**Kick-off: programmable remote control toy robot**

Our client, a consumer toy brand, wants a talking robot for children from six, made under contract and sold under its name. Volume is 100,000 sets a year. A set is the robot and its remote.

The brand's character is fixed: a white robot about 380 mm tall with a lit face, one grasping hand, a make-believe muzzle on the other arm, and dark and blue accents.

It must:
- glide and steer on hard indoor floors at 0.2 m/s or more, and also walk with visible steps and swinging arms;
- turn its head at least 40° each way;
- talk, answer hand gestures, and replay up to 50 commands keyed on the remote;
- carry its own remote, 110 g, in the hand, with the arms staying where the child puts them;
- play for an hour per charge, on the move for 40% of that time.

Robot and remote together may weigh 1.2 kg. The brand's safety file covers one 3.7 V rechargeable cell, charged at 5 V through USB-C. The remote takes two AAA cells (10.5 x 44.5 mm at most) behind a door that needs a tool and keeps its screw.

Children will be rough. 50 N sideways at the sole must not leave a leg bent. A 70 N pull must not take off head, arm or leg. An arm forced round by hand must still work afterwards. The robot must survive drops from 850 mm. EN 71-1 and EN IEC 62115 apply.

The aim is 15 dollars a set ex works. If a function can share a drive or do without one, I expect to see that.

The maker is a plastics toy factory. It has no paint shop, and assembly is by hand with power screwdrivers and simple bench presses.

---

**Walking without leg motors**

The brief asks for two gaits, and the price decides how I get them. By my estimate, swinging the legs takes about 160 N mm at the end of a stride with the remote in the hand. A small 130-size brushed motor gives 0.8 mN m in steady running, so that is 200:1 before losses, more than four spur stages of 3.6:1. That means another motor and a long gearbox in a narrow pelvis. Steering already needs a driven wheel in each foot, so I let the wheels do the walking: drive the feet in turn and the legs swing, drive both and it glides. Hips and knees have no motors. The whole robot has three: two wheels and the neck.

A rigid leg that swings 13° would tip its sole, and with 72 mm from wheel to toe roller the toe would rise 72 x sin 13° = 16 mm. So each leg is a parallelogram. The thigh shell, 65 mm from hip to knee, is one bar. A hidden acetal link 13 mm in front of it is the other. Shin and foot stay level.

The torso must not fall to one side of the legs. A rocker in the pelvis makes the thighs swing against each other, and a hairpin spring on it brings the feet together while the hand is empty. About 5.5 N of body on 65 mm thighs splits them with 355 N mm per radian. The spring gives 365, plus 25 N mm as soon as they leave the middle.

The wheel ratio follows from force and speed. 160 N mm over 65 mm, shared by two tyres, is 1.2 N each. Two stages (13.3:1) would give 0.8 x 13.3 x 0.85 / 14 = 0.65 N, too little. Three stages, 10:36, 10:36 and 10:37, give 48:1 and 0.8 x 48 x 0.78 / 14 = 2.1 N. At 8,000 rpm the 28 mm wheel then turns at 167 rpm, which is 0.24 m/s.

In a stride one tyre pushes forward and the other back, 78 mm apart, so 94 N mm tries to turn the robot. The toe rollers carry about 4.4 N, 72 mm ahead of the wheels. Hard ABS at a friction of 0.35 holds 111 N mm, just enough. To steer, the tyres must beat that 111 N mm, 1.4 N each. They grip with about 2.1 N, and three steel plates beside each wheel supply a quarter of their load. The plates are 145 g in all, which the mass limit allows. A second roller at each heel clears the floor by 0.4 mm and catches the robot within 1.1° if a start rears it.

**A leg that a child bends**

50 N at the sole, 178 mm below the hip, is 8.9 N m. On a 4 mm shaft that would be 1,420 MPa. On 5 mm it is 8,900 / 12.3 = 725 MPa, under the 900 MPa at which a bolt steel treated like a 10.9 screw yields, even if the hip pin takes no share. The knurl, just inside the frame, must leave a core of 4.7 mm. So one hardened 5 mm shaft, 93 mm long, runs through both thighs and is pressed into the hip frame, with an M3 screw and washer at each end against a pull. The link's 4 mm pin is hardened too. Slots moulded in the thighs end the stride.

**Arms that may be forced**

Arm motors fail on cost, so a pushrod on each side takes the swing from the thigh to an 18 mm crank at the shoulder: 13° at the hip gives 11° at the arm. With a solid connection, 20 N at a hand 120 mm out would put 133 N into that rod, which buckles near 55 N. So a toothed clutch sits between crank and arm. It slips at about 0.36 N m, or 20 N in the rod, and has no end stop: the child can ratchet the arm all round, once it is spread, and the right elbow straightened, to pass the head.

Spread, elbows, wrist and thumb are posed by hand. Spread and elbows have acetal eyes on moulded bosses, and at each of these joints a rubber O-ring, squeezed as the shells are screwed together, holds the pose. The middle of the remote can stand 130 mm from the elbow, so 1.08 N makes 0.14 N m. The ring holds about 0.53. At the spread the remote makes at most 0.18 N m, and at the wrist 0.07 against 0.23.

**Head, voice and power**

A single-start worm turns the drive upright and holds the head when the motor is off. With two spur stages it makes 250:1, 192°/s and 0.06 N m. A slip clutch at about 0.11 N m protects it, and ribs stop the head at 45°. The head's five wires run down the hollow neck hub, laid in through a 1.1 mm slit with their plugs already on.

One 1,000 mAh pouch cell, 8 mm thick, sits inside the torso's back wall, just below the end of the neck motor, so that it has room to swell. The main board is outside that wall, under a dark cover that also carries the speaker and the port board. Each motor is limited to 0.74 A, so the peak is about 2.7 A on a 3 A plug. There are no encoders; moves are timed, which is all that replayed keys need. One infrared receiver in the chest serves both gestures and remote. Two wires run down each leg, 8 mm from the hip axis, where they hardly move.

The remote has 27 keys on one silicone mat with carbon pills over a board. Its door has a captive M2.5 screw.

**Making 100,000 of them**

That volume pays for steel moulds, so nearly every plastic piece is injection moulded. Torso, head and limbs are half shells of white ABS, 2 mm thick with 1.8° draft, screwed with 2.6 and 2.3 mm thread-forming screws into cored bosses. With no paint shop, every colour is its own moulding: most dark and blue trims sit in recesses 0.7 mm deep and are heat-staked. Most gear pairs are acetal on nylon, which run well together; in each foot one pair is nylon on nylon and relies on its grease. The larger gears' pin gates lie in dimples, clear of running faces. Axles are cut from wire and knurled where gears and wheels are pressed on. Ballast is stamped and zinc plated. Motors, cells, speaker, dowels, O-rings, clips and screws are bought.

Screwdrivers and bench presses do most of the assembly; staking adds a heated tip, and the chest windows and muzzle disc are glued. Trims are staked first. Drives, shins, arms and head are then built and tested as units. The torso's front half takes sensor board, neck drive, hip frame, arms and head. The legs slide onto the shaft, then rocker and back half go on, and the main board and cover come last. For service, the cover stands 50 mm off on its wire loops with everything plugged in.

**What the brief gets**

- Height: met, 376 mm.
- Character: colours, grasping hand and muzzle are as briefed. The face has 62 light holes before the eye board, whose LEDs, like most parts on the boards, are not drawn.
- Mass: met on an estimate of 1,017 g for the set, of 1,200 allowed.
- Glide and steer: met by calculation, 0.24 m/s against 0.2, and 2.1 N of grip against 1.4 N to turn.
- Walking: to be tested. The toe rollers have under 20% in hand before they skid. The centring spring's rate beats the body's weight by only 3%; with the remote in the hand the weight wins (6.55 N x 65 mm = 426 N mm per radian), and the remote's pull on the arm, about 80 N mm at the hips, is more than the spring's 25 N mm preload, so the spring cannot centre the legs. That is a miss: a switch on the rocker that changes over in the middle must let the wheels bring the feet together. Its cam, its seat between the spring and the screw posts, and its wires have to be worked out.
- Head: met, 45° each way against 40°.
- Carrying the remote: spread, elbow and wrist hold on paper; ring friction and grip to be tested. The arm's swing is held only through the legs, so the remote can pull it down by up to 11°: missed. The wheel drives must also hold the feet at rest; how is to be worked out. In the carrying pose the remote clears the shin by 10 mm at full stride.
- One hour: not shown until the feet's hold is worked out. With a new cell it may draw no more than 0.18 A at rest; to be tested, also with a worn cell, which fails once it holds under 0.89 Ah. Wheels and electronics take 0.8 A x 0.4 + 0.25 A = 0.57 A, or 0.57 Ah. A 600 mAh cell would leave 0.03 Ah for neck and speaker, or 4.5 minutes of one motor. The neck, if it runs for the whole 40%, takes 0.4 A x 0.4 = 0.16 Ah. The speaker at its full 0.5 W for the whole hour, with 85% from the amplifier, takes 0.5 / (3.7 x 0.85) = 0.16 Ah. That makes 0.89 Ah of the 1.0 Ah, and the other 0.11 Ah is 0.18 A over the 36 minutes at rest.
- One 3.7 V cell, USB-C, AAA cells (two of 10.5 x 44.5 mm in a 55 x 23 mm tray), captive door screw: met.
- Speech, gestures and 50 commands: the hardware is there; to be tested with the firmware.
- 50 N at the sole: the shaft holds; the ABS at hip and knee is to be tested.
- 70 N pull, forced arms, 850 mm drop and both standards: to be tested. Ribs round the ballast are meant to take its blow in a drop.
- 15 dollars: not costed. Three motors, passive legs, posed arms, timed moves and one shared receiver serve it.

Some weak spots stay open. Until the rocker has its switch, nothing senses the hips, so with the remote in one hand the legs can lean toward a stop in a glide. Timed moves drift, and the client has still to say how far a replayed route may stray. The foot gears are not sealed against hair and dust; runs on dusty floors must show whether the cases need a seal at the axle. Hair I do not accept: a child's could wind round an axle in the 0.3 mm between gear case and wheel. So a fixed collar on each case reaches 5.4 mm into the wheel, round its hub, and ends 0.7 mm short of the web. It is still to be tested with long hair, and so is the hub's other end, which has no collar.

Still missing from the model that follows, and needed before its release:
- rocker switch, and a hold for the feet

design.py (build123d, millimetres) builds the pieces and their assembly, and ends with product, the parts list, where each made piece names the folder of its shop programs. Its other words: bodies: what moves as one, the first standing still; joins: how the copies of a body hold; joints: a tree, each at 0 in the pose drawn; stops: copies that meet at the end of a range; loops: pins that close a linkage; couples: gears, screws, belts and cables; followers: pushed along until they touch; rolls: how it runs on the floor; springs: their two ends; cables: drawn only; order: each copy with the way it comes from, and how far; show: about six seconds of the product at work; along: threaded on before the wire is fixed; yearly: how many are made in a year; spec: the ratings, loads, sizes and flows of such a product; drives: what moves each axis; tools: tool points with their payload. Part 1 of 4:

FILE: design.py
"""Programmable toy robot with its remote. X runs to the robot's left, Y to its back; left-hand pieces are drawn, right-hand ones mirrored."""

import math
from bisect import bisect
from functools import cache
from itertools import accumulate, pairwise

from build123d import *


# Mouldings
WALL = 2  # of all shells
DRAFT = 1.8  # degrees; half of it on ribs and bosses
RIB = 1.4
PLAY = 0.2  # between mouldings that run on each other
FIT = 0.1  # between mouldings that lie still
TIGHT, PIN_TIGHT = 0.04, 0.03  # interference of gears on their knurls, and of steel pins in ABS, which are knurled or shut in
MID = 1.3  # from the outside of a wall to where core and cavity meet in its holes
RECESS = 0.7  # depth of a trim's seat
PEG, PEG_L, PEG_HEAD = 3, 5, (4.2, 0.8)  # the heat-staked pegs of trims
LARGE, SMALL = 2.6, 2.3  # thread-forming screws
SEAT = 2.6  # from the end of a screw's well to the seat of its head
SPIGOT = 1  # how far a boss enters the well that faces it

# Skeleton
HIP_Z, KNEE_Z, LEG_X = 178, 113, 39
STRIDE = 13  # degrees that a thigh swings each way
SHOULDER_X, SHOULDER_Z, SHOULDER_TILT = 40, 269, 15
SPREAD_X = 18  # along the shoulder's axis
UPPER_ARM, FOREARM, BLASTER = 40, 50, 58  # the right forearm, and the left
NECK_Z = 290
LEFT, RIGHT = 1, -1
SWING = {LEFT: -6, RIGHT: 6}
SPREAD = {LEFT: 5, RIGHT: 27}
ELBOW = {LEFT: 38, RIGHT: 59}  # the remote clears the right shin by 10 at full stride
SPREAD_RANGE, ELBOW_RANGE = (-5, 40), (0, 90)
WRIST_RANGE, NECK_RANGE = 90, 45  # each way


# ---------------------------------------------------------------- Features


def tan(degrees):
    return math.tan(math.radians(degrees))


def polar(r, degrees, about=(0, 0)):
    return about[0] + r * math.cos(math.radians(degrees)), about[1] + r * math.sin(math.radians(degrees))


def spot(axis, u, v, h):
    """The point at h along an axis; u and v are the other two coordinates, in the order x, y, z."""
    return {"x": (h, u, v), "y": (u, h, v), "z": (u, v, h)}[axis]


def oblong(u0, u1, v0, v1):
    return [(u0, v0), (u1, v0), (u1, v1), (u0, v1)]


def centred(at, wide, high):
    return oblong(at[0] - wide / 2, at[0] + wide / 2, at[1] - high / 2, at[1] + high / 2)


def flipped(points, side=-1):
    return [(side * u, *rest) for u, *rest in points]


def symmetric(points):
    return [*points, *flipped([p for p in points[::-1] if p[0]])]


def strip(a, b, wide):
    du, dv = ((q - p) * wide / 2 / math.dist(a, b) for p, q in zip(a, b))
    return [(a[0] + dv, a[1] - du), (b[0] + dv, b[1] - du), (b[0] - dv, b[1] + du), (a[0] - dv, a[1] + du)]


def outline(points, axis, h, r=0, inset=0):
    """A polygon across the axis at h, moved inward by inset, with corners of radius r. A point may carry a radius of its own."""
    flat = [complex(*p[:2]) for p in points]
    turn = math.copysign(1, sum((a.conjugate() * b).imag for a, b in pairwise(flat + flat[:1])))
    ways = [(b - a) / abs(b - a) for a, b in pairwise(flat + flat[:1])]
    place = lambda p: Vector(spot(axis, p.real, p.imag, h))
    corners = []
    for k, p in enumerate(flat):
        come, go = ways[k - 1], ways[k]
        bend = math.atan2((go / come).imag, (go / come).real)
        p += 1j * turn * inset * (come + go) / (1 + math.cos(bend))
        radius = points[k][2] if len(points[k]) > 2 else r
        if radius:
            radius = max(radius - inset * math.copysign(1, bend * turn), 0.3)
            back = radius * math.tan(abs(bend) / 2)
            corners.append([p - come * back, p + (go - come) / abs(go - come) * radius * (1 / math.cos(bend / 2) - 1), p + go * back])
        else:
            corners.append([p])
    edges = []
    for a, b in pairwise(corners + corners[:1]):
        edges += [Edge.make_three_point_arc(*map(place, a))] if len(a) > 1 else []
        edges.append(Edge.make_line(place(a[-1]), place(b[0])))
    return Wire(edges)


def stepped(points, axis, levels, r=0):
    """A polygon drawn through levels (h, inset)."""
    return Solid.make_loft([outline(points, axis, h, r, inset) for h, inset in levels], ruled=True)


def slab(points, axis, h0, h1, r=0, draft=DRAFT, inset=0):
    """A polygon extruded from h0 to h1, narrowing by the draft."""
    if not draft:
        return Solid.extrude(Face(outline(points, axis, h0, r, inset)), Vector(spot(axis, 0, 0, h1 - h0)))
    return stepped(points, axis, [(h0, inset), (h1, inset + abs(h1 - h0) * tan(draft))], r)


def ridge(points, axis, h, down, up, r=0, draft=DRAFT):
    """A polygon that is widest at h, the parting, and narrows both ways."""
    return stepped(points, axis, [(down, abs(h - down) * tan(draft)), (h, 0), (up, abs(up - h) * tan(draft))], r)


def rod(axis, at, h0, h1, d, draft=0):
    """A round bar, d across at h0, narrowing to h1 by the draft."""
    base, long = Plane(spot(axis, *at, h0), z_dir=spot(axis, 0, 0, h1 - h0)), abs(h1 - h0)
    return Solid.make_cone(d / 2, d / 2 - long * tan(draft), long, base) if draft else Solid.make_cylinder(d / 2, long, base)


def turned(axis, at, profile):
    """The closed profile (radius, h) revolved about the axis."""
    section = Face(Wire.make_polygon([spot(axis, at[0] + r, at[1], h) for r, h in profile]))
    return Solid.revolve(section, 360, Axis(spot(axis, *at, 0), spot(axis, 0, 0, 1)))


def block(x, y, z):
    return Solid.make_box(abs(x[1] - x[0]), abs(y[1] - y[0]), abs(z[1] - z[0]), Plane((min(x), min(y), min(z))))


def beyond(axis, h, side):
    """All that lies past h on that side."""
    return slab(centred((0, 0), 1000, 1000), axis, h, h + side * 500, draft=0)


def united(*solids):
    return solids[0].fuse(*solids[1:]) if solids[1:] else solids[0]


def depth(skin, axis, at, side):
    """Where a line along the axis leaves the skin on that side."""
    hits = skin.find_intersection_points(Axis(spot(axis, *at, 0), spot(axis, 0, 0, side)))
    return side * max(side * tuple(point)["xyz".index(axis)] for point, _ in hits)


def other_hand(part):
    with BuildPart() as mirrored:
        add(part)
        mirror(about=Plane.YZ, mode=Mode.REPLACE)
    return mirrored.part


# ---------------------------------------------------------------- Lofted half shells


def mix(a, b, f):
    return [p + (q - p) * f for p, q in zip(a, b)]


def eased(nodes, soft):
    """Nodes with one more on each side of every corner, so that a spline rounds it over the length soft only."""
    if not soft:
        return nodes
    near = lambda a, b: mix(a, b, min(soft * math.sqrt(len(a) / 3) / math.dist(a, b), 1 / 3))
    return [nodes[0], *(n for a, b, c in zip(nodes, nodes[1:], nodes[2:]) for n in (near(b, a), b, near(b, c))), nodes[-1]]


def moved_in(net, inset):
    """The net of points (s, u, h), with each facet and both end caps moved inward by inset."""
    out = []
    for i, row in enumerate(net):
        out.append([])
        for j, p in enumerate(row):
            downs = [(net[k][j] - p) * (k - i) for k in (i - 1, i + 1) if 0 <= k < len(net)]
            alongs = [(row[k] - p) * (k - j) for k in (j - 1, j + 1) if 0 <= k < len(row)]
            normals = [a.cross(d).normalized() for d in downs for a in alongs]
            cap = (row[-1] - row[0]).cross(row[len(row) // 2] - row[0]).normalized() * (-1 if i else 1) if len(downs) == 1 else None
            shift = Vector()
            for _ in range(12):
                for n in normals + ([cap] if cap else []):
                    n_free = Vector(n.X, n.Y, 0) if len(alongs) == 1 else n
                    shift += n_free * ((inset - n.dot(shift)) / n.dot(n_free) * (1 if n is cap else 0.25))
            out[-1].append(p + shift)
    return out


def half_body(rows, along, axis, side, inset=0, soft=(4, 4), slant=(0, 0), sections=36):
    """Half a link, lofted through rows (s, u, (u, h), ..., u): s runs along the link, u across it and h from the parting toward side, along axis.
    A third value lifts a point along s. soft: how far the corners between rows and between points are rounded; 0 for a round body.
    With inset it is the room inside, which runs on past the parting."""
    net = [[Vector(s + sum(p[2:]), p[0], p[1]) for p in ((first, 0), *points, (last, 0))] for s, first, *points, last in rows]
    for end, way in ((0, 1), (-1, -1)):
        net[end] = [p + Vector(way * p.Z * tan(DRAFT) + slant[end] * p.Y, 0, 0) for p in net[end]]
    if inset:
        net = moved_in(net, inset)
    past = 0.6 + inset / 8 if inset else 0
    for row in net:
        row[0], row[-1] = (a + (a - b) * (past / b.Z) for a, b in ((row[0], row[1]), (row[-1], row[-2])))
    columns = eased([[c for p in column for c in p] for column in zip(*net)], soft[1])
    fine = eased([[c for column in columns for c in column[3 * i : 3 * i + 3]] for i in range(len(net))], soft[0])
    for _ in range(4):
        fine = [fine[0], *(mix(a, b, f) for a, b in pairwise(fine) for f in (0.25, 0.75)), fine[-1]]
    run = [0, *accumulate(sum(math.dist(a[k : k + 3], b[k : k + 3]) for k in range(0, len(a), 3)) for a, b in pairwise(fine))]
    across = next(c for c in "xyz" if c not in along + axis)
    knots = [0] * 3 + list(range(len(columns) - 2)) + [len(columns) - 3] * 3

    def section(s):
        i = min(bisect(run, s), len(run) - 1)
        flat = mix(fine[i - 1], fine[i], (s - run[i - 1]) / (run[i] - run[i - 1]))
        poles = [Vector(*({along: a, across: b, axis: side * c}[name] for name in "xyz")) for a, b, c in zip(flat[::3], flat[1::3], flat[2::3])]
        return Wire([Edge.make_bspline(poles, knots, 3), Edge.make_line(poles[-1], poles[0])])

    for count in range(sections, sections + 12):  # even steps; only a cubic loft is free of ripples
        curved, parting, *caps = Solid.make_loft([section(run[-1] * k / count) for k in range(count + 1)]).faces()
        if curved.geom_adaptor().VDegree() <= 3:
            return Solid(Shell([curved, Face(parting.outer_wire()), *caps]))


def both_sides(rows):
    """Rows (s, half width, (u, h), ...) from the side to the middle, completed by their mirror image."""
    return [(s, -wide, *((-p[0], *p[1:]) for p in points), *(p for p in points[::-1] if p[0]), wide) for s, wide, *points in rows]


def ovals(rows, full=2.2):
    """Rows (s, half width, height) as round sections; full is 2 for an ellipse."""
    ring = [(-math.copysign(abs(c) ** (2 / full), c), s ** (2 / full)) for c, s in (polar(1, a) for a in range(18, 180, 18))]
    return [(s, -wide, *((u * wide * 1.01, h * high * 1.015) for u, h in ring), wide) for s, wide, high in rows]


def shell(skin, axis, side, inside=()):
    """A half shell, with the bosses and ribs that stand inside it and may rise past the parting."""
    room = skin(side, WALL)
    wall = skin(side).cut(room.cut(*inside) if inside else room)
    reach = lambda s: min(side * tuple(corner)["xyz".index(axis)] for corner in (s.bounding_box().min, s.bounding_box().max))
    return united(wall, *(s.cut(beyond(axis, 0, side)) for s in inside if reach(s) < -0.01))


def rib(points, axis, side, h=0):
    """A rib that is points at h and thickens toward the wall of the shell."""
    return slab(points, axis, side * h, side * 45, draft=-DRAFT / 2)


def post(axis, at, side, h, d):
    return rod(axis, at, side * h, side * 45, d, -DRAFT / 2)


# ---------------------------------------------------------------- Screws, trims and teeth

PILOT, PILOT_L, SHORT_PILOT = {LARGE: 2.15, SMALL: 1.9}, 18, 6  # at the mouth; 0.8 d where the thread grips. It cores its boss down to the wall
BOSS = {LARGE: 5.2, SMALL: 4.6}
WELL = {LARGE: 5.4, SMALL: 4.9}
WELL_WALL = 1.3


def boss(axis, at, side, d, meet=0):
    """A screw boss of the half on that side. It meets the other half's well at h = meet."""
    return post(axis, at, side, side * meet - SPIGOT, BOSS[d])


def pilot(skin, axis, at, side, d, meet=0, top=None):
    """The pilot hole of a boss, with a lead-in. It ends at the wall of a skin, or at a given floor."""
    top, r = meet - side * SPIGOT if top is None else top, PILOT[d] / 2
    floor = depth(skin(side, WALL), axis, at, side) if callable(skin) else skin
    deep = min(abs(floor - top), PILOT_L)
    return turned(axis, at, [(a, top + side * h) for a, h in ((0, -1), (r + 0.3, -1), (r + 0.3, 0), (r, 0.3), (r - deep * tan(DRAFT / 2), deep), (0, deep))])


def well(axis, at, side, d, meet=0, wide=0):
    return post(axis, at, side, side * meet, (wide or WELL[d]) + 2 * WELL_WALL)


def well_hole(axis, at, side, d, meet=0, wide=0):
    """Socket for the boss, hole for the screw and room for its head."""
    socket, hole, head = BOSS[d] / 2 + FIT, d / 2 + FIT, (wide or WELL[d]) / 2
    steps = [(0, -1), (socket + 0.3, -1), (socket + 0.3, 0), (socket, 0.3), (socket, SPIGOT), (hole, SPIGOT), (hole, SEAT), (head, SEAT), (head + 70 * tan(DRAFT / 2), 70), (0, 70)]
    return turned(axis, at, [(r, meet + side * h) for r, h in steps])


def heading(axis, at, h, side):
    """A place at h on a line along the axis, with its Z toward side."""
    return Location(Plane(spot(axis, *at, h), x_dir=spot(axis, 1, 0, 0), z_dir=spot(axis, 0, 0, side)))


def seated(axis, at, side, meet=0):
    return heading(axis, at, meet + side * SEAT, side)


def patch(skin, axis, side, points, r, top, bottom, inset=0):
    """The part of a skin, between two insets, that lies within points."""
    return (slab(points, axis, side, side * 70, r, 0, inset) & skin(side, top)).cut(skin(side, bottom)) if top is not None else slab(points, axis, side, side * 70, r, 0, inset).cut(skin(side, bottom))


def recess(skin, axis, side, points, r):
    return patch(skin, axis, side, points, r, None, RECESS)


def trim(skin, axis, side, points, r, proud=0.5):
    return patch(skin, axis, side, points, r, -proud, RECESS - 0.05, FIT)


def peg_end(staked):
    """The end of a peg as (radius, length): with its head, or as it is moulded."""
    (head, high), r = PEG_HEAD, PEG / 2
    long = PEG_L + high * (1 if staked else (head / PEG) ** 2)
    return [(r, PEG_L), (head / 2, PEG_L), (head / 2, long), (0, long)] if staked else [(r, long), (0, long)]


def peg(skin, axis, at, side, staked):
    h = depth(skin(side), axis, at, side)
    return turned(axis, at, [(r, h - side * s) for r, s in ((0, -4), (PEG / 2, -4), *peg_end(staked))]) & skin(side)


def peg_sleeve(skin, axis, at, side):
    return post(axis, at, side, abs(depth(skin(side), axis, at, side)) - PEG_L, PEG + 2.4)


def peg_hole(axis, at, side):
    return rod(axis, at, side * 0.5, side * 70, PEG + FIT)


MODULE, PRESSURE_ANGLE, SHIFT, MESH_PLAY = 0.5, 20, 0.35, 0.1  # all gears but the neck's last pair


def toothed(teeth, z0, z1, shift=0, backlash=0.05, module=MODULE):
    """Involute teeth about Z, the first of them on +X."""
    pitch = module * teeth / 2
    base, tip, root = pitch * math.cos(math.radians(PRESSURE_ANGLE)), pitch + module * (1 + shift - 0.1 * (shift > 0)), pitch - module * (1.25 - shift)
    involute = lambda r: math.degrees(math.tan(a := math.acos(min(base / r, 1))) - a)
    half = lambda r: math.degrees((module * (math.pi / 2 + 2 * shift * tan(PRESSURE_ANGLE)) - backlash) / (2 * pitch)) + involute(pitch) - involute(r)
    flank = [root, (root + tip) / 2, tip] if root >= base else [root, base + (tip - base) * 0.35, tip]
    edges = []
    for k in range(teeth):
        at = lambda r, way, turn=k: Vector(*polar(r, 360 * turn / teeth + way * half(r)), z0)
        edges += [Edge.make_three_point_arc(*(at(r, -1) for r in flank)), Edge.make_line(at(tip, -1), at(tip, 1))]
        edges += [Edge.make_three_point_arc(*(at(r, 1) for r in flank[::-1])), Edge.make_line(at(root, 1), at(root, -1, k + 1))]
    return Solid.extrude(Face(Wire(edges)), Vector(0, 0, z1 - z0))


def centres(a, b):
    return MODULE * (a + b) / 2 + MESH_PLAY


def meshing(turn, teeth, other, way):
    """How far the other gear is turned to mesh with one that is turned by turn; way points from this one to the other."""
    return way + 180 + 180 / other - (turn - way) * teeth / other


def bore(d, z0, z1, lead=0.3):
    """A hole along Z with a lead-in at both ends."""
    return turned("z", (0, 0), [(0, z0), (d / 2 + lead, z0), (d / 2, z0 + lead), (d / 2, z1 - lead), (d / 2 + lead, z1), (0, z1)])


GATE_SUNK = 0.5  # a gear's pin gate lies in a dimple, so that its vestige clears the face that the gear runs on


def gate_dimple(r, d, z=0, way=1):
    """It lies r from the axis on +X, and is d across in the face at z."""
    return rod("z", (r, 0), z, z + way * GATE_SUNK, d, 10)


def sector(r0, r1, a0, a1, z0, z1):
    ring = [Vector(*polar(r, a), z0) for r, a in ((r1, a0), (r1, (a0 + a1) / 2), (r1, a1), (r0, a1), (r0, (a0 + a1) / 2), (r0, a0))]
    edges = [Edge.make_three_point_arc(*ring[:3]), Edge.make_line(*ring[2:4]), Edge.make_three_point_arc(*ring[3:]), Edge.make_line(ring[5], ring[0])]
    return Solid.extrude(Face(Wire(edges)), Vector(0, 0, z1 - z0))


# ---------------------------------------------------------------- Skins: each gives the outside, or with inset the room within

OUTER, INNER = 1, -1  # halves of a left limb
FRONT, BACK = -1, 1

# Shin and foot: height, toe, corners (y, x), heel
SOLE_Z = 2.5
SHIN_ROWS = [
    (SOLE_Z, -57, (-55, 16), (-42, 28), (10, 30.5), (47, 31), (56, 22), 58),
    (14, -66.5, (-64.5, 20), (-48, 32), (10, 32.5), (45, 31), (54, 22), 56),
    (29, -59, (-57, 16), (-45, 26.5), (10, 30.5), (41, 28), (49, 19), 51),
    (38, -47, (-45, 14), (-35, 22.5), (10, 29), (37, 26), (45, 17), 47),
    (45, -20, (-19, 15), (-9, 25), (10, 28.3), (34, 25), (42, 16), 44),
    (66, -20.5, (-19.5, 15), (-10, 23), (10, 26.3), (31, 23.5), (38, 15), 40),
    (88, -23, (-22, 14), (-14, 19.5), (6, 22), (23, 20), (29, 13), 31),
    (103, -27, (-26, 14), (-19, 18.5), (2, 19.5), (15, 17), (20, 11), 21),
    (113, -24, (-23, 13), (-17, 17.5), (2, 18.5), (15, 16), (19, 10), 20),
]
SHIN_INNER = [0.93, 0.93, 0.92, 0.91, 0.9, 0.94, 1.06, 1.15, 1.15]  # the inner half's depth, as a share of the outer's
KNEE = (0, KNEE_Z)
KNEE_D, TONGUE_X = 26, 11
KNEE_FACE = {OUTER: 20, INNER: 26}
TONGUE = [(-21, 101), (-21, 121, 3), (6, 122, 6), (8, 112), (8, 101)]
ANKLE, ANKLE_D = (10, 41), 35
ANKLE_FACE = {OUTER: 28, INNER: 30.5}


def deeper(rows, shares, side):
    return rows if side == OUTER else [(s, a, *((u, h * k) for u, h in points), b) for (s, a, *points, b), k in zip(rows, shares)]


def button(at, d, side, face, inset, bevel=3):
    """A round, bevelled boss from the parting to face, along X."""
    r, top = d / 2 - inset, face - inset
    return turned("x", at, [(0, -side * inset / 3), (r + face * tan(DRAFT), -side * inset / 3), (r, side * (top - bevel)), (r - bevel, side * top), (0, side * top)])


@cache
def shin_skin(side, inset=0):
    shin = half_body(deeper(SHIN_ROWS, SHIN_INNER, side), "z", "x", side, inset, soft=(6, 5), slant=(0, 0.2), sections=44)
    tongue = slab([(y, z - 2 * inset * (z < 110), *r) for y, z, *r in TONGUE], "x", -side * inset / 5, side * (TONGUE_X - inset), inset=inset)
    skin = united(shin, tongue, button(ANKLE, ANKLE_D - 1, side, ANKLE_FACE[side], inset, bevel=0.6 if side == OUTER else 3))
    return skin.cut(rod("x", ANKLE, ANKLE_FACE[side] - inset, 40, ANKLE_D + 0.4 + 2 * inset, -5)) if side == OUTER else skin


# Thigh: height, front, corners (y, x), back
THIGH_ROWS = [
    (119, -28, (-27, 11), (-21, 16.5), (7, 17), (11.5, 12), 12.5),
    (140, -28.5, (-27.5, 9.5), (-22, 15), (11, 15.5), (16, 10), 17),
    (152, -27.5, (-26.5, 8), (-20.5, 13.5), (14, 14), (19, 9), 20),
    (160, -26, (-25, 7), (-19, 12.5), (16, 13), (20.5, 8), 21.5),
    (179, -22, (-21, 4.5), (-15.5, 9.3), (18, 9.6), (21.3, 6), 22),
    (188, -15.5, (-14.6, 3.6), (-10, 7.2), (11, 7.5), (14, 4.5), 15),
    (191.5, -7, (-6.3, 3), (-4, 5.5), (4, 5.7), (6.3, 3.5), 7),
]
THIGH_INNER_ROWS = [
    (119, -28, (-27, 15), (-21, 22.3), (7, 23), (11.5, 16), 12.5),
    (140, -28.5, (-27.5, 15), (-22, 22.5), (11, 23), (16, 15), 17),
    (150, -27.7, (-26.7, 14), (-21, 21), (13.5, 21.5), (18.5, 14), 19.5),
    (158, -26.4, (-25.4, 10), (-21, 14.1), (16, 14.2), (20.2, 10), 21.2),
    (179, -22, (-21, 10), (-17.5, 14.1), (18, 14.2), (21.3, 10), 22),
    (188, -15.5, (-14.6, 9.5), (-11, 13.9), (11, 14), (14, 9.5), 15),
    (191.5, -7, (-6.3, 8), (-4, 12), (4, 12.2), (6.3, 8), 7),
]


@cache
def thigh_loft(side, inset=0):
    return half_body(THIGH_ROWS if side == OUTER else THIGH_INNER_ROWS, "z", "x", side, inset, soft=(7, 4), slant=(0.17, 0))


@cache
def thigh_skin(side, inset=0):
    return united(thigh_loft(side, inset), button(KNEE, KNEE_D - 1, side, KNEE_FACE[side], inset, bevel=2))


# Torso: height, half width, corners (x, depth, lift) from the side to the middle
CHEST_ROWS = {
    FRONT: [
        (196, 29, (28, 11.5), (24, 17.5), (12, 23), (0, 24)),
        (207, 32.5, (31.5, 13), (27, 19), (12, 27), (0, 28)),
        (223, 41, (40, 16), (34, 24), (13, 32), (0, 33)),
        (234, 45, (44, 16, 6), (37, 25, 9), (12, 34), (0, 35)),
        (243, 45, (43, 16, 8), (33, 28, 11), (13, 39.5), (0, 40.5)),
        (263, 41, (40, 17, 2), (31, 27, 3), (13, 36.5), (0, 37.5)),
        (281, 36.3, (35.5, 14), (27, 21.5), (12, 28.5), (0, 29.5)),
        (NECK_Z, 29, (28, 10), (23, 16), (11, 19), (0, 19.5)),
    ],
    BACK: [
        (196, 29, (28, 11.5), (24, 17.5), (12, 21.5), (0, 22.5)),
        (207, 32.5, (31.5, 13), (27, 19), (12, 23), (0, 24)),
        (223, 41, (40, 14), (33, 22), (13, 24), (0, 25)),
        (234, 45, (44, 14, 3), (36, 22, 3), (13, 24), (0, 25)),
        (243, 45, (44, 15, 4), (35, 23, 4), (13, 24), (0, 25)),
        (263, 41, (40, 17), (32, 23), (13, 24.5), (0, 25.5)),
        (281, 36.3, (35.5, 14), (28, 21), (12, 23.5), (0, 24)),
        (NECK_Z, 29, (28, 10), (23, 16), (11, 18.5), (0, 19)),
    ],
}
BELT_ROWS = [(193.5, 35.5, (34.5, 16), (22, 23), (0, 26)), (198.5, 35.5, (34.5, 16), (22, 23), (0, 26)), (204, 33.5, (32.5, 15), (21, 22), (0, 25))]
PELVIS_X = 23.7
PELVIS_ROWS = {
    FRONT: [(157, 21, (20.3, 13), (14, 17), (0, 18)), (167, PELVIS_X, (23.2, 20), (16, 24), (0, 25)), (202, PELVIS_X, (23.2, 20), (16, 24), (0, 25.5))],
    BACK: [(157, 21, (20.3, 15), (14, 19), (0, 20)), (167, PELVIS_X, (23.1, 24), (16, 27), (0, 28)), (190, PELVIS_X, (23.1, 24), (16, 27), (0, 28)), (202, PELVIS_X, (23.1, 19), (16, 22.5), (0, 24))],
}
PACK = symmetric([(22, 199), (27, 205), (33, 252), (33, 263), (27, 269)])
PACK_Y = (27, 62)


# Raised plates on the front: outline, then (depth, inset) from the root to the face
COD = symmetric([(10, 171), (15, 176), (15, 197), (10, 204)]), [(15, 0), (27, 0.4), (30, 2)]
APRON = symmetric([(22, 193), (22, 197), (13, 208)]), [(15, 0), (26, 0.4), (28.2, 1.6)]
BREASTBONE = symmetric([(3.5, 203), (5, 212), (12, 218), (12, 227), (9, 236)]), [(20, 0), (30, 0.3), (34.6, 1.4)]
BROW = symmetric([(10, 226), (11.5, 229), (8, 236.5)]), [(25, 0), (36, 0.3), (38.6, 1.4)]
HEX_AT, HEX_D = (0, 219.5), 11
HEX_BOSS = [polar(10.5, a, HEX_AT) for a in range(0, 360, 60)], [(25, 0), (34, 0.3), (37.4, 2.2)]


def plate(points, levels, inset):
    (root, _), *_, (face, _) = levels
    return stepped(points, "y", [(-root, inset), (inset - face, inset + 0.5)] if inset else [(-h, i) for h, i in levels], 2.2)


@cache
def chest_loft(side, inset=0):
    return half_body(both_sides(CHEST_ROWS[side]), "z", "y", side, inset, soft=(5, 7))


@cache
def torso_skin(side, inset=0):
    belt = half_body(both_sides(BELT_ROWS), "z", "y", side, inset, soft=(2, 3), sections=8)
    pelvis = half_body(both_sides(PELVIS_ROWS[side]), "z", "y", side, inset, soft=(4, 3), sections=16)
    plates = [plate(*p, inset) for p in (COD, APRON, BREASTBONE, BROW, HEX_BOSS)] if side == FRONT else [slab(PACK, "y", 12, PACK_Y[0] - inset, 5, inset=inset - 0.26)]
    return united(united(chest_loft(side, inset), belt, pelvis), *plates)


# Helmet: height, half width, depth in front, depth behind
HEAD_Z = 335
HELMET_ROWS = [(297, 13, 13, 13), (301, 24, 21, 23), (309, 34, 28.5, 32), (321, 40.3, 31.5, 39), (HEAD_Z, 41.6, 32.5, 41), (348, 38.8, 31, 38), (358, 32, 27.5, 32), (365, 21, 21, 24), (367.5, 10, 11, 12)]
CREST_ROWS = [(354, 26, (24, 16), (13, 24), (0, 25)), (364, 22, (20, 16), (12, 25), (0, 26.5)), (373, 14.5, (13.3, 14), (8, 20), (0, 21)), (376, 10.5, (9.5, 9), (5, 13), (0, 13.5))]
NECK_D, JOINT_GAP = 32, 0.5
CHEEK, CHEEK_PROUD = [(6, 310.5), (-12, 312.5, 7), (-17, 335, 30), (-11, 354, 7), (6, 357)], 1.6


@cache
def helmet_ball(side, inset=0):
    rows = ovals([(z, wide, front if side == FRONT else back) for z, wide, front, back in HELMET_ROWS], 2.5 if side == FRONT else 2.2)
    return half_body(rows, "z", "y", side, inset, soft=(0, 0), sections=24)


@cache
def helmet_crest(side, inset=0):
    return half_body(both_sides(CREST_ROWS), "z", "y", side, inset, soft=(4, 6), sections=12)


@cache
def helmet_dome(side, inset=0):
    return united(helmet_ball(side, inset), helmet_crest(side, inset))


@cache
def helmet_skin(side, inset=0):
    neck = half_body(ovals([(z, NECK_D / 2, NECK_D / 2 - 1) for z in (NECK_Z + JOINT_GAP, 305)], 2.6), "z", "y", side, inset, soft=(0, 0), sections=2)
    cheeks = [Pos(way * CHEEK_PROUD, 0, 0) * helmet_ball(side, inset) & slab(CHEEK, "x", way * 20, way * 50, draft=0, inset=inset) for way in (LEFT, RIGHT)] if side == FRONT else []
    return united(helmet_dome(side, inset), neck, *cheeks)


# Shoulder: distance along its axis, bottom, corners (z, y), top
SHOULDER_ROWS = [
    (JOINT_GAP, -22, (-21, 12), (-17, 21), (5, 22), (15, 15), (18.3, 7), 19),
    (18, -18, (-17, 12), (-13, 20.5), (5, 21.5), (17, 15), (21.5, 7), 22.5),
    (29, -13, (-12.3, 11), (-9, 18), (4, 18.5), (12.5, 13), (16, 6), 17),
    (35, -7, (-6.5, 6), (-4, 10), (1, 10.5), (4.5, 7.5), (6, 4), 6.5),
]


@cache
def shoulder_skin(side, inset=0):
    return half_body(SHOULDER_ROWS, "x", "y", side, inset, soft=(8, 5), sections=20)


# Arms, which hang along -Z from their hinges: height, half width, corners
ARM_TOP = 12.6  # from a hinge to the end wall of the link that hangs on it
ELBOW_D, ELBOW_FACE = 24, 13
UPPER_ARM_ROWS = [(-UPPER_ARM + 2, 11, (10.5, 7), (6, 11.2), (0, 11.5)), (-34, 12.3, (11.8, 8), (7, 12.2), (0, 12.5)), (-26, 12.3, (11.8, 8), (7, 12.2), (0, 12.5)), (-22.7, 9, (8.6, 6), (5, 8.7), (0, 9)), (-ARM_TOP, 8.6, (8.2, 6), (5, 8.3), (0, 8.6))]
BLASTER_ROWS = [(-BLASTER, 12.5, 12.5), (-51, 15.5, 15.5), (-40, 18, 18), (-28, 17.5, 17.5), (-17, 13.5, 13.5), (-ARM_TOP, 11.5, 11.5)]
FOREARM_ROWS = {
    -1: [(-FOREARM, 15, (14.3, 9), (9, 15.5), (0, 16.5)), (-43, 15.5, (14.8, 9), (9, 16.5), (0, 17.5)), (-36, 14.5, (14, 8), (8, 14.5), (0, 15)), (-19, 13.5, (13, 7.5), (7.5, 13), (0, 13.5)), (-ARM_TOP, 11.5, (11, 6.5), (6.5, 11), (0, 11.5))],
    1: [(-FOREARM, 15, (14.3, 6), (8, 11.5), (0, 12)), (-43, 15.5, (14.8, 8), (8, 14), (0, 14.5)), (-36, 14.5, (14, 9), (8, 15.5), (0, 16)), (-19, 13.5, (13, 7.5), (7.5, 13), (0, 13.5)), (-ARM_TOP, 11.5, (11, 6.5), (6.5, 11), (0, 11.5))],
}


@cache
def upper_arm_skin(side, inset=0):
    sleeve = half_body(both_sides(UPPER_ARM_ROWS), "z", "x", side, inset, soft=(2, 4), sections=20)
    return united(sleeve, button((0, -UPPER_ARM), ELBOW_D, side, ELBOW_FACE, inset, bevel=2.5))


@cache
def blaster_skin(side, inset=0):
    return half_body(ovals(BLASTER_ROWS), "z", "y", side, inset, soft=(0, 0), sections=16)


@cache
def forearm_skin(side, inset=0):
    return half_body(both_sides(FOREARM_ROWS[side]), "z", "x", side, inset, soft=(4, 4), sections=20)


def shoulder_axis(hand):
    return Pos(hand * SHOULDER_X, 0, SHOULDER_Z) * Rot(0, -hand * SHOULDER_TILT, 0)


def shoulder_at(hand):
    return shoulder_axis(hand) * Rot(SWING[hand], 0, 0)


def upper_arm_at(hand):
    return shoulder_at(hand) * Pos(hand * SPREAD_X, 0, 0) * Rot(0, -hand * SPREAD[hand], 0)


def forearm_at(hand):
    return upper_arm_at(hand) * Pos(0, 0, -UPPER_ARM) * Rot(-ELBOW[hand], 0, 0)


HAND_AT = forearm_at(RIGHT) * Pos(0, 0, -FOREARM)


# ---------------------------------------------------------------- Wheel drive, all of it. Its origin is on the axle, its gears stand up Z

PINION_T, GEAR_T, AXLE_GEAR_T = 10, 36, 37
SECOND_Z = centres(PINION_T, AXLE_GEAR_T)
FIRST_Z = SECOND_Z + centres(PINION_T, GEAR_T)
MOTOR_Z = FIRST_Z + centres(PINION_T, GEAR_T)
GEAR_PIN, GEAR_PIN_L, AXLE_D, GEAR_PLAY, POINT = 2, 12, 2.5, 0.12, 0.3
GEAR_W, GEAR_L, PINION_L, AXLE_GEAR_L = 2.5, 6.5, 5, 3.2
GEAR_GATE = (3, 2)  # distance from the axis, diameter of the dimple
CASE_X, CASE_FLOOR, CASE_TOP, LID_T = 7.3, 1.7, 19.6, 1.6  # the motor seats on CASE_X
PINION_X, FIRST_X, SECOND_X, AXLE_GEAR_X = 9.3, 9.4, 12.7, 16.1
GEAR_PINS = [(FIRST_Z, 6.7), (SECOND_Z, 8.3)]  # where each stands, and the floor of its seat
CASE = symmetric([(11.8, -11.8, 11.5), (11.8, 31.5, 9), (5.8, 41, 4)])
CASE_SCREWS = [(y, (FIRST_Z + SECOND_Z) / 2) for y in (-11.6, 11.6)]
CASE_EARS = [(y, 36.5) for y in (-12.4, 12.4)]
AXLE_COLLAR = 6.8, 9.2, 1.6  # its bore, its outside, and where it ends in the wheel: it keeps hair off axle and hub
WHEEL_D, RIM_D, WHEEL_W, AXLE_L = 28, 22, 14, 27
AXLE_Y, CASE_LEAN = 26, 22
GEARBOX_AT = Pos(0, AXLE_Y, WHEEL_D / 2) * Rot(CASE_LEAN, 0, 0)
MOTOR_D, MOTOR_FLATS, MOTOR_L, MOTOR_BOSS, MOTOR_SHAFT = 20.1, 15.1, 25, 6.1, 2  # size 130
CRADLE_L = 12


def in_foot(at):
    point = (GEARBOX_AT * Pos(0, *at)).position
    return point.Y, point.Z


def cradle(grown):
    """The motor's section along -Z, grown all round: the outside of its cradle narrows, the inside widens."""
    draft = DRAFT / 2 if grown > 1 else -DRAFT / 2
    return rod("z", (0, 0), 0, -CRADLE_L, MOTOR_D + 2 * grown, draft) & slab(centred((0, 0), 30, MOTOR_FLATS + 2 * grown), "z", 0, -CRADLE_L, draft=draft)


FOOT_MOTOR_AT = heading("x", (0, MOTOR_Z), CASE_X, 1) * Rot(0, 0, 90)


def make_gear_case():
    floor = CASE_X + CASE_FLOOR
    with BuildPart() as case:
        add(slab(CASE, "x", CASE_X, CASE_TOP, draft=DRAFT / 2))
        add(slab(symmetric([(9, 25), (15.6, 32, 4), (15.6, 40, 4), (7, 47.2, 6)]), "x", CASE_X, floor, draft=0))
        add(slab(CASE, "x", CASE_TOP, floor, draft=DRAFT / 2, inset=1.4), mode=Mode.SUBTRACT)
        add([rod("x", at, CASE_X, CASE_TOP, BOSS[SMALL] + 0.4, DRAFT / 2) for at in CASE_SCREWS])
        add(united(FOOT_MOTOR_AT * cradle(1.6), rod("x", (0, FIRST_Z), CASE_X, GEAR_PINS[0][1] - 1, 4.2, DRAFT)).cut(FOOT_MOTOR_AT * cradle(FIT)))
        hubs = (FIRST_Z, FIRST_X, 4.2), (SECOND_Z, SECOND_X, 4.1), (0, AXLE_GEAR_X, 4.6)
        add([rod("x", (0, z), floor - 0.5, top - 0.15, d, DRAFT / 2) for z, top, d in hubs])
        collar_bore, collar_d, end = AXLE_COLLAR
        add(rod("x", (0, 0), CASE_X + 0.5, end, collar_d, DRAFT / 2).cut(rod("x", (0, 0), CASE_X + 0.5, end, collar_bore, -DRAFT / 2)))
        add([rod("x", (0, z), x, CASE_TOP, GEAR_PIN - PIN_TIGHT) for z, x in GEAR_PINS], mode=Mode.SUBTRACT)
        add([rod("x", (0, 0), CASE_X, CASE_TOP, AXLE_D + GEAR_PLAY, -DRAFT / 2), rod("x", (0, MOTOR_Z), CASE_X, floor, MOTOR_BOSS + 0.1)], mode=Mode.SUBTRACT)
        add([pilot(floor, "x", at, -1, SMALL, top=CASE_TOP) for at in CASE_SCREWS], mode=Mode.SUBTRACT)
        add([rod("x", at, CASE_X, floor, LARGE + 0.2) for at in CASE_EARS], mode=Mode.SUBTRACT)
    return case.part


def make_gear_lid():
    top = CASE_TOP + LID_T
    with BuildPart() as lid:
        add(slab(CASE, "x", CASE_TOP, top, draft=0, inset=0.1))
        add([rod("x", at, CASE_TOP, top, BOSS[SMALL] + 0.6) for at in CASE_SCREWS])
        hubs = (FIRST_Z, FIRST_X + GEAR_L), (SECOND_Z, SECOND_X + GEAR_L), (0, AXLE_GEAR_X + AXLE_GEAR_L)
        add([rod("x", (0, z), CASE_TOP + 0.5, end + 0.15, 4.3, DRAFT) for z, end in hubs])
        add([rod("x", (0, z), 0, x + GEAR_PIN_L + 0.05, GEAR_PIN + 0.05) for z, x in GEAR_PINS], mode=Mode.SUBTRACT)
        add([rod("x", (0, 0), 0, top, AXLE_D + GEAR_PLAY), *(rod("x", at, 0, top, SMALL + 0.2) for at in CASE_SCREWS)], mode=Mode.SUBTRACT)
    return lid.part


def make_pinion():
    with BuildPart() as pinion:
        add(toothed(PINION_T, 0, PINION_L, SHIFT))
        add(bore(MOTOR_SHAFT - TIGHT, 0, PINION_L, 0.2), mode=Mode.SUBTRACT)
    return pinion.part


def cluster(teeth, module, backlash):
    hub = module * (teeth / 2 + 1 + SHIFT) + 0.4
    with BuildPart() as gear:
        add([toothed(GEAR_T, 0, GEAR_W, -SHIFT), toothed(teeth, GEAR_W, GEAR_L, SHIFT, backlash, module)])
        add(turned("z", (0, 0), [(hub, GEAR_W), (hub + 0.1, GEAR_W - 0.8), (6.8, GEAR_W - 0.8), (6.9, GEAR_W)]), mode=Mode.SUBTRACT)  # web
        add([bore(GEAR_PIN + GEAR_PLAY, 0, GEAR_L, 0.2), gate_dimple(*GEAR_GATE)], mode=Mode.SUBTRACT)
    return gear.part


def make_cluster_gear():
    return cluster(PINION_T, MODULE, 0.05)


def make_axle_gear():
    with BuildPart() as gear:
        add([toothed(AXLE_GEAR_T, 0, GEAR_W, -SHIFT), rod("z", (0, 0), 0, AXLE_GEAR_L, 5.6)])
        add(turned("z", (0, 0), [(3.6, GEAR_W), (3.7, GEAR_W - 0.8), (7, GEAR_W - 0.8), (7.1, GEAR_W)]), mode=Mode.SUBTRACT)  # web
        add([bore(AXLE_D - TIGHT, 0, AXLE_GEAR_L, 0.2), gate_dimple(*GEAR_GATE)], mode=Mode.SUBTRACT)
    return gear.part


AXLE_X = CASE_TOP + LID_T - AXLE_L
AXLE_KNURLS = [(0.5, 11), (AXLE_GEAR_X - AXLE_X + 0.3, AXLE_GEAR_X - AXLE_X + AXLE_GEAR_L - 0.3)]


def pointed_wire(d, long):
    with BuildPart() as wire:
        Cylinder(d / 2, long, align=(Align.CENTER, Align.CENTER, Align.MIN))
        chamfer(wire.edges().filter_by(GeomType.CIRCLE), POINT)
    return wire.part


def make_axle():
    return pointed_wire(AXLE_D, AXLE_L)


def spool(d, wide, hub, rim):
    """Rim, web and hub about Z, cored from both sides."""
    r, h, cone = d / 2, wide / 2, wide / 2 * tan(DRAFT)
    half = [(0, h), (hub / 2, h), (hub / 2 + cone, 0.9), (r - rim - cone, 0.9), (r - rim, h), (r - 0.3, h), (r - cone, h - 0.3)]
    return turned("z", (0, 0), [*half[:5], (r - cone - 0.3, h), half[6], (r, 0), (r - cone, 0.3 - h), (r - cone - 0.3, -h), *((a, -b) for a, b in half[4::-1])])


def tyre_lugs():
    """They drive the tyre and keep it on the rim."""
    return [sector(RIM_D / 2 - 0.5, RIM_D / 2 + 0.8, a - 12, a + 12, -0.8, 0.8) for a in range(0, 360, 60)]


def make_wheel():
    with BuildPart() as wheel:
        add(spool(RIM_D, WHEEL_W, 5.6, 1.6))
        add(tyre_lugs())
        add(bore(AXLE_D - PIN_TIGHT, -WHEEL_W / 2, WHEEL_W / 2), mode=Mode.SUBTRACT)
    return wheel.part


def make_tyre():
    r, h = RIM_D / 2 - 0.15, WHEEL_W / 2 - 1
    with BuildPart() as tyre:
        with BuildSketch(Plane.XZ) as section:
            Polygon(*oblong(r, WHEEL_D / 2, -h, h), align=None)
            fillet(section.vertices().group_by(Axis.X)[-1], 1.2)
        revolve(axis=Axis.Z)
        add(tyre_lugs(), mode=Mode.SUBTRACT)
    return tyre.part


ROLLER_Y, ROLLER_D, ROLLER_W, LEG_PIN = -46, 14, 20, 3
HEEL_Y, HEEL_LIFT = 46.8, 0.4  # the heel's roller just clears the floor: it catches the robot within 1.1 degrees if a start rears it
ROLLERS = ROLLER, HEEL = (ROLLER_Y, ROLLER_D / 2), (HEEL_Y, ROLLER_D / 2 + HEEL_LIFT)
BALLAST_AT, BALLAST_SIZE, BALLAST_R = (22, 18), (42, 25), 4  # beside the wheel, which it gives the grip to swing legs and arms
BALLAST_X, BALLAST_T, BALLAST_PLATES, BALLAST_HOLE = -10.2, 3, 3, 3
BALLAST_SEAT = BALLAST_X - BALLAST_PLATES * BALLAST_T
POCKET_L, POCKET_T, POCKET_PLAY, POCKET_X = 20, 1.1, 0.3, BALLAST_X - 1  # ribs stand edge-on round the plates and catch them in a drop
POCKET_PITCH, POCKET_TOP_Y = 8, 24  # two at each end, and one above them, behind the motor
WIRE_CLIP, WIRE_CLIP_X, WIRE_CLIP_GAP = (4, 64), -16, 2.1  # grips the motor's two wires


def make_roller():
    with BuildPart() as roller:
        add(spool(ROLLER_D, ROLLER_W, 5.6, 1.6))
        add([rod("z", (0, 0), 0, way * ROLLER_W / 2, LEG_PIN + PLAY, -DRAFT / 2) for way in (-1, 1)], mode=Mode.SUBTRACT)
    return roller.part


def make_ballast():
    with BuildPart() as ballast:
        with BuildSketch():
            RectangleRounded(*BALLAST_SIZE, BALLAST_R)
            Circle(BALLAST_HOLE / 2, mode=Mode.SUBTRACT)
        extrude(amount=BALLAST_T)
    return ballast.part


# ---------------------------------------------------------------- Shin with foot. Its origin is on the floor, in the parting

HIP = (0, HIP_Z)
LINK_Y, LINK_X, LINK_W, LINK_B, LINK_WEB, LINK_EYE = -13, -3.5, 6, 7, 1.8, 7.4  # the parallelogram's hidden bar, an H section
KNEE_MEET = TONGUE_X + 0.5  # the knee screw's well runs through the tongue as its pivot
KNEE_BORE = {OUTER: 8.4, INNER: 8.95}
SHIN_SCREWS = [((-51, 21), 9), ((-11, 69), 9), ((38.5, 36), 11), ((15, 88), 9)]  # place, and where boss and well meet
TOE_Y, TOE_X, TOE_FOOT, TOE_TOP, TOE_BAND = (-35.5, -20.5), 13, (35, 36.6), 54, 7
LINK_PIN_L, ROLLER_PIN_L = 18, 40
CALF_VENTS, HEEL_LINE = [(9 + 6 * k, 83 - 3 * k) for k in range(3)], strip((24, 13), (42, 20), 1.4)


def shin_notches(side):
    """Openings in the parting: for wheel, rollers, toe insert and link."""
    notches = [
        slab(oblong(AXLE_Y - 11.5, HEEL_Y, -2, 6), "x", 0, side * (WHEEL_W / 2 + 0.8)),
        *(slab(centred((y, 2), ROLLER_D + 1.2, 8), "x", 0, side * (ROLLER_W / 2 + 0.25)) for y, _ in ROLLERS),
        slab(oblong(TOE_Y[0] - 0.35, TOE_Y[1] + 0.2, TOE_FOOT[1] + 0.3, TOE_TOP), "x", 0, side * (TOE_X + 0.15), draft=DRAFT / 2),
        slab(oblong(-18.9, -4.5, 117.5, 126), "x", 0, side * 7),
    ]
    return notches + [slab(centred((AXLE_Y, 1.8), 18, 9), "x", 0, CASE_TOP + LID_T + 0.5)] * (side == OUTER)


def knee_room(side):
    return rod("x", KNEE, side * TONGUE_X, side * 30, KNEE_D + 0.8, -DRAFT)


def shin_inside(side):
    """What both halves have inside: pin bosses, the knee's sleeve, and the ribs that hold the toe insert."""
    toe = [rib(oblong(-31, -25, TOE_FOOT[0] - 0.15 - RIB, TOE_FOOT[0] - 0.15), "x", side), rib(oblong(TOE_Y[0] - 1.9, TOE_Y[0] - 0.5, TOE_FOOT[1] + 0.2, 39.8), "x", side), rib(oblong(TOE_Y[1] + 0.4, TOE_Y[1] + 1.8, TOE_FOOT[1] + 0.2, 43.6), "x", side)]
    link = rod("x", (LINK_Y, KNEE_Z), LINK_X + side * (LINK_W / 2 + PLAY), side * TONGUE_X, 6.2, -DRAFT / 2)
    return [*toe, link, *(post("x", at, side, ROLLER_W / 2 + PLAY, 6.2) for at in ROLLERS), rod("x", KNEE, side * (TONGUE_X - 4), side * TONGUE_X, 11.6, -DRAFT)]


def shin_holes(side):
    pin = LEG_PIN - PIN_TIGHT if side == OUTER else LEG_PIN + 0.05
    end = side * (ROLLER_PIN_L / 2 + PLAY)
    roller = [hole for at in ROLLERS for hole in (rod("x", at, end, 0, LEG_PIN + 0.03, -DRAFT / 3), rod("x", at, end, depth(shin_skin(side, WALL), "x", at, side), 2.2, DRAFT / 2))]
    return [*roller, rod("x", (LINK_Y, KNEE_Z), -side * 5, side * (LINK_PIN_L / 2 + 0.05), pin), rod("x", KNEE, 0, side * 30, KNEE_BORE[side]), knee_room(side)]


@cache
def make_left_shin_outer():
    ears = [in_foot(at) for at in CASE_EARS]
    inside = [*shin_inside(OUTER), *(boss("x", at, OUTER, LARGE, meet) for at, meet in SHIN_SCREWS), *(post("x", at, OUTER, CASE_X + CASE_FLOOR, BOSS[LARGE]) for at in ears)]
    with BuildPart() as shin:
        add(shell(shin_skin, "x", OUTER, [*inside, peg_sleeve(shin_skin, "x", ANKLE, OUTER)]))
        add(shin_notches(OUTER), mode=Mode.SUBTRACT)
        add([*shin_holes(OUTER), peg_hole("x", ANKLE, OUTER)], mode=Mode.SUBTRACT)
        add([pilot(shin_skin, "x", at, OUTER, LARGE, meet) for at, meet in SHIN_SCREWS], mode=Mode.SUBTRACT)
        add([pilot(shin_skin, "x", at, OUTER, LARGE, top=CASE_X + CASE_FLOOR) for at in ears], mode=Mode.SUBTRACT)
        add([*(dimple(shin_skin, "x", at, OUTER, 2.4, RECESS) for at in CALF_VENTS), recess(shin_skin, "x", OUTER, HEEL_LINE, 0.5)], mode=Mode.SUBTRACT)
    return shin.part


def ring_groove(at, side, face, d):
    return turned("x", at, [(d / 2 - 0.7, face + side), (d / 2 - 0.7, face), (d / 2 - 0.3, face - side * 0.5), (d / 2 + 0.3, face - side * 0.5), (d / 2 + 0.7, face), (d / 2 + 0.7, face + side)])


@cache
def make_left_shin_inner():
    motor, back = in_foot((0, MOTOR_Z)), MOTOR_L - CASE_X + FIT
    keeper = post("x", motor, INNER, back, 9).cut(rod("x", motor, 0, -40, MOTOR_BOSS + 0.7, DRAFT / 2))  # behind the motor
    y, z = BALLAST_AT
    ballast = [post("x", BALLAST_AT, INNER, -BALLAST_SEAT, BOSS[LARGE]), *(rib(centred((y + way * BALLAST_SIZE[0] / 3, z), RIB, 16), "x", INNER, -BALLAST_SEAT) for way in (-1, 1))]
    beside, above = ((size + POCKET_L) / 2 + POCKET_PLAY for size in BALLAST_SIZE)
    ends = [centred((y + way * beside, z + up * POCKET_PITCH / 2), POCKET_L, POCKET_T) for way in (-1, 1) for up in (-1, 1)]
    pocket = [rib(plan, "x", INNER, -POCKET_X) for plan in (*ends, centred((POCKET_TOP_Y, z + above), POCKET_T, POCKET_L))]
    clip = [rib(centred((WIRE_CLIP[0] + way * (WIRE_CLIP_GAP + RIB) / 2, WIRE_CLIP[1]), RIB, 3), "x", INNER, -WIRE_CLIP_X - 2) for way in (-1, 1)]
    with BuildPart() as shin:
        add(shell(shin_skin, "x", INNER, [*shin_inside(INNER), keeper, *ballast, *pocket, *clip, *(well("x", at, INNER, LARGE, meet) for at, meet in SHIN_SCREWS)]))
        add(shin_notches(INNER), mode=Mode.SUBTRACT)
        add([*shin_holes(INNER), ring_groove(ANKLE, INNER, -ANKLE_FACE[INNER], 17)], mode=Mode.SUBTRACT)
        add([well_hole("x", at, INNER, LARGE, meet) for at, meet in SHIN_SCREWS], mode=Mode.SUBTRACT)
        add(pilot(shin_skin, "x", BALLAST_AT, INNER, LARGE, top=BALLAST_SEAT), mode=Mode.SUBTRACT)
    return shin.part


def make_right_shin_outer():
    return other_hand(make_left_shin_outer())


def make_right_shin_inner():
    return other_hand(make_left_shin_inner())

def make_toe_insert():
    plan = oblong(-TOE_X, TOE_X, *TOE_Y)
    with BuildPart() as toe:
        add(stepped(plan, "z", [(TOE_FOOT[0], 0), (47, 0.2), (TOE_TOP, 2.6)], 3.2))
        for x in (-TOE_BAND, 0, TOE_BAND):  # the lines over its back
            add(block((x - 0.5, x + 0.5), (-40, -10), (40, 60)).cut(stepped(plan, "z", [(TOE_FOOT[0], 0.35), (46.9, 0.55), (TOE_TOP - 0.35, 2.85)], 3.2)), mode=Mode.SUBTRACT)
        add(slab(oblong(-TOE_X + 4, TOE_X - 4, TOE_Y[0] - 1.8, TOE_Y[1] + 1.8), "z", *TOE_FOOT, 1, 0))  # foot, trapped in the shin
        add(stepped(plan, "z", [(TOE_FOOT[0], 1.6), (46.7, 1.8), (TOE_TOP - 1.6, 3.8)], 4.4), mode=Mode.SUBTRACT)
    return toe.part


def make_ankle_disc(staked=True):
    r = ANKLE_D / 2
    face = [(r, 1.2), (r - 4.5, 4), (r - 6, 4), (r - 6.6, 2.8), (7.6, 2.8), (7, 4), (3.6, 4), (3.2, 3.2), (0, 3.2)]
    back = [*((a, -long) for a, long in peg_end(staked)[::-1]), (PEG / 2, 1.4), (r - 3.2, 1.4), (r - 2, 0), (r, 0)]
    with BuildPart() as disc:
        with BuildSketch(Plane.XZ):
            Polygon(*back, *face, align=None)
        revolve(axis=Axis.Z)
    return disc.part


# ---------------------------------------------------------------- Thigh, on the same origin

THIGH_SCREWS = [(7, 135), (1, 166)]
DRIVE_PIN = (15, HIP_Z)  # works the rocker and the pushrod
DRIVE_PIN_X, DRIVE_PIN_L, DRIVE_PIN_KNURL = -30, 24, (16.5, 23.5)
HIP_WIRES, HIP_WINDOW = (8.2, HIP_Z), (5.2, 8.6)  # passes the motor's JST PH plug, 4.5 x 7.8 at most
HIP_SHAFT, HIP_SHAFT_END, HIP_SHAFT_KNURL = 5, 7.5, (16.5, 23.5)  # through both thighs; its end lies beyond their parting
HIP_SCREW, HIP_WASHER, HIP_THREAD_L = (3, 6), (3.2, 7, 0.5), 8  # ISO 7045 and ISO 7089 M3, tight on the shaft's end
HIP_PIN, HIP_PIN_L, HIP_PIN_HEAD, HIP_PIN_X = 4, 34, (6.4, 1.5), LINK_X + LINK_W / 2  # pressed into the link, it runs in the hip frame
THIGH_FACE = 14.5  # the inner half's thrust face at the hip
PAD = [(-17.5, 132, 7), (-3, 130, 7), (6, 141, 12), (11.5, 180, 8), (7, 187, 4), (-9, 187, 5), (-15, 176, 12), (-20.5, 143, 12)]
PAD_PROUD, PAD_PEGS, PAD_HOLE = 3, [(-7, 142), (-8, 169)], 5.9


def thigh_notch(side):
    """Room for the shin's tongue."""
    return slab([(-24.5, 96), (-24.5, 123.5), (9, 123.5), (9, 119), (17, 119), (17, 96)], "x", 0, side * (TONGUE_X + PLAY), draft=DRAFT / 2)


def arc_slot(r, d, way, swing, x0, x1):
    """A slot about the hip, r from it toward way (0 is to the back), in which a pin of diameter d has swing degrees each way."""
    with BuildSketch(Plane.YZ.offset(x0)) as slot:
        SlotArc(Edge.make_three_point_arc(*(polar(r, way + a, HIP) for a in (-swing, 0, swing))), d)
    return Solid.extrude(slot.sketch.face(), Vector(x1 - x0, 0, 0))


def hip_bearing(end):
    """It is narrowest at its far end, where the shaft bears, and has a lead-in there."""
    r, side = (HIP_SHAFT + FIT) / 2, math.copysign(1, end)
    return turned("x", HIP, [(0, 0), (r + abs(end) * tan(DRAFT / 3) + 0.4, 0), (r + abs(end) * tan(DRAFT / 3), side * 0.6), (r, end - side * 0.4), (r + 0.4, end), (0, end)])


def washer_seat(wall=0):
    """The washer that keeps the thigh on its shaft lies here, captive under the pad."""
    return rod("x", HIP, HIP_SHAFT_END - PLAY - wall, 20, HIP_WASHER[1] + 0.3 + 2 * wall, -DRAFT / 2)


@cache
def make_left_thigh_outer():
    inside = [boss("x", KNEE, OUTER, LARGE, KNEE_MEET), *(boss("x", at, OUTER, SMALL) for at in THIGH_SCREWS), *(peg_sleeve(thigh_loft, "x", at, OUTER) for at in PAD_PEGS)]
    inside += [post("x", HIP, OUTER, FIT, HIP_WASHER[1] + 2.4), post("x", (LINK_Y, HIP_Z), OUTER, HIP_PIN_X + HIP_PIN_HEAD[1] + 0.3, 3.4)]  # on the shaft, and behind the hip pin's head
    with BuildPart() as thigh:
        add(shell(thigh_skin, "x", OUTER, inside[1:]))
        add(thigh_notch(OUTER), mode=Mode.SUBTRACT)
        add(rod("x", KNEE, KNEE_MEET - SPIGOT, KNEE_FACE[OUTER] - 1, BOSS[LARGE], -DRAFT / 2))
        add(recess(thigh_loft, "x", OUTER, PAD, 0), mode=Mode.SUBTRACT)
        add([pilot(thigh_skin, "x", KNEE, OUTER, LARGE, KNEE_MEET), *(pilot(thigh_skin, "x", at, OUTER, SMALL) for at in THIGH_SCREWS)], mode=Mode.SUBTRACT)
        add([hip_bearing(HIP_SHAFT_END - PLAY), washer_seat()], mode=Mode.SUBTRACT)
        add([*(peg_hole("x", at, OUTER) for at in PAD_PEGS), ring_groove(KNEE, OUTER, KNEE_FACE[OUTER], 13)], mode=Mode.SUBTRACT)
    return thigh.part


@cache
def make_left_thigh_inner():
    inside = [*(well("x", at, INNER, SMALL) for at in THIGH_SCREWS), post("x", HIP, INNER, FIT, HIP_SHAFT + 3.4), post("x", DRIVE_PIN, INNER, 5, 6.2)]
    with BuildPart() as thigh:
        add(shell(thigh_skin, "x", INNER, inside))
        add(thigh_notch(INNER), mode=Mode.SUBTRACT)
        add([rod("x", KNEE, KNEE_MEET, 1 - KNEE_FACE[INNER], WELL[LARGE] + 2 * WELL_WALL, -DRAFT / 2), rod("x", HIP, -13, -THIGH_FACE, HIP_SHAFT + 4)])
        add([well_hole("x", KNEE, INNER, LARGE, KNEE_MEET), *(well_hole("x", at, INNER, SMALL) for at in THIGH_SCREWS)], mode=Mode.SUBTRACT)
        add([hip_bearing(-THIGH_FACE), rod("x", DRIVE_PIN, DRIVE_PIN_X + DRIVE_PIN_L, -20, LEG_PIN - PIN_TIGHT)], mode=Mode.SUBTRACT)
        add(slab(centred(HIP_WIRES, *HIP_WINDOW), "x", -10, -20, 0.6, 0), mode=Mode.SUBTRACT)
        add([arc_slot(-LINK_Y, HIP_PIN + 0.3, 180, STRIDE - 0.6, -9, -20), ring_groove(KNEE, INNER, -KNEE_FACE[INNER], 13)], mode=Mode.SUBTRACT)  # the slot ends the stride
    return thigh.part


def make_right_thigh_outer():
    return other_hand(make_left_thigh_outer())


def make_right_thigh_inner():
    return other_hand(make_left_thigh_inner())


@cache
def make_left_thigh_pad(staked=True):
    dimples = [(-9 + 5 * (k % 2) + k, 141 + 4 * k) for k in range(1, 6)]
    with BuildPart() as pad:
        add(trim(thigh_loft, "x", OUTER, PAD, 0, PAD_PROUD / 2))
        add(patch(thigh_loft, "x", OUTER, PAD, 0, -PAD_PROUD, 0, 2.6))
        add([peg(thigh_loft, "x", at, OUTER, staked) for at in PAD_PEGS])
        add(rod("x", HIP, 8, 20, PAD_HOLE, -DRAFT / 2), mode=Mode.SUBTRACT)
        add([rod("x", at, depth(thigh_loft(OUTER, -PAD_PROUD), "x", at, OUTER) - 0.5, 25, 1.8) for at in dimples], mode=Mode.SUBTRACT)
    return pad.part


def make_right_thigh_pad(staked=True):
    return other_hand(make_left_thigh_pad(staked))


def make_leg_link():
    long, r, h = HIP_Z - KNEE_Z, LINK_EYE / 2, LINK_W / 2
    with BuildPart() as link:  # its flanges are as thick as its web
        add(ridge(oblong(-LINK_B / 2, LINK_B / 2, 0, long), "z", 0, FIT - h, h - FIT, draft=DRAFT / 2))
        add([slab(oblong(LINK_WEB - LINK_B / 2, LINK_B / 2 - LINK_WEB, r, long - r), "z", way * LINK_WEB / 2, way * h, 1, -DRAFT / 2) for way in (-1, 1)], mode=Mode.SUBTRACT)
        for y, d in ((0, LEG_PIN + 0.15), (long, HIP_PIN - TIGHT)):
            with Locations((0, y)):
                add(turned("z", (0, 0), [(0, -h), (r - 0.05, -h), (r, 0), (r - 0.05, h), (0, h)]))
                add(bore(d, -h, h), mode=Mode.SUBTRACT)
    return link.part


def make_drive_pin():
    return pointed_wire(LEG_PIN, DRIVE_PIN_L)


HIP_SHAFT_L = 2 * (LEG_X + HIP_SHAFT_END)
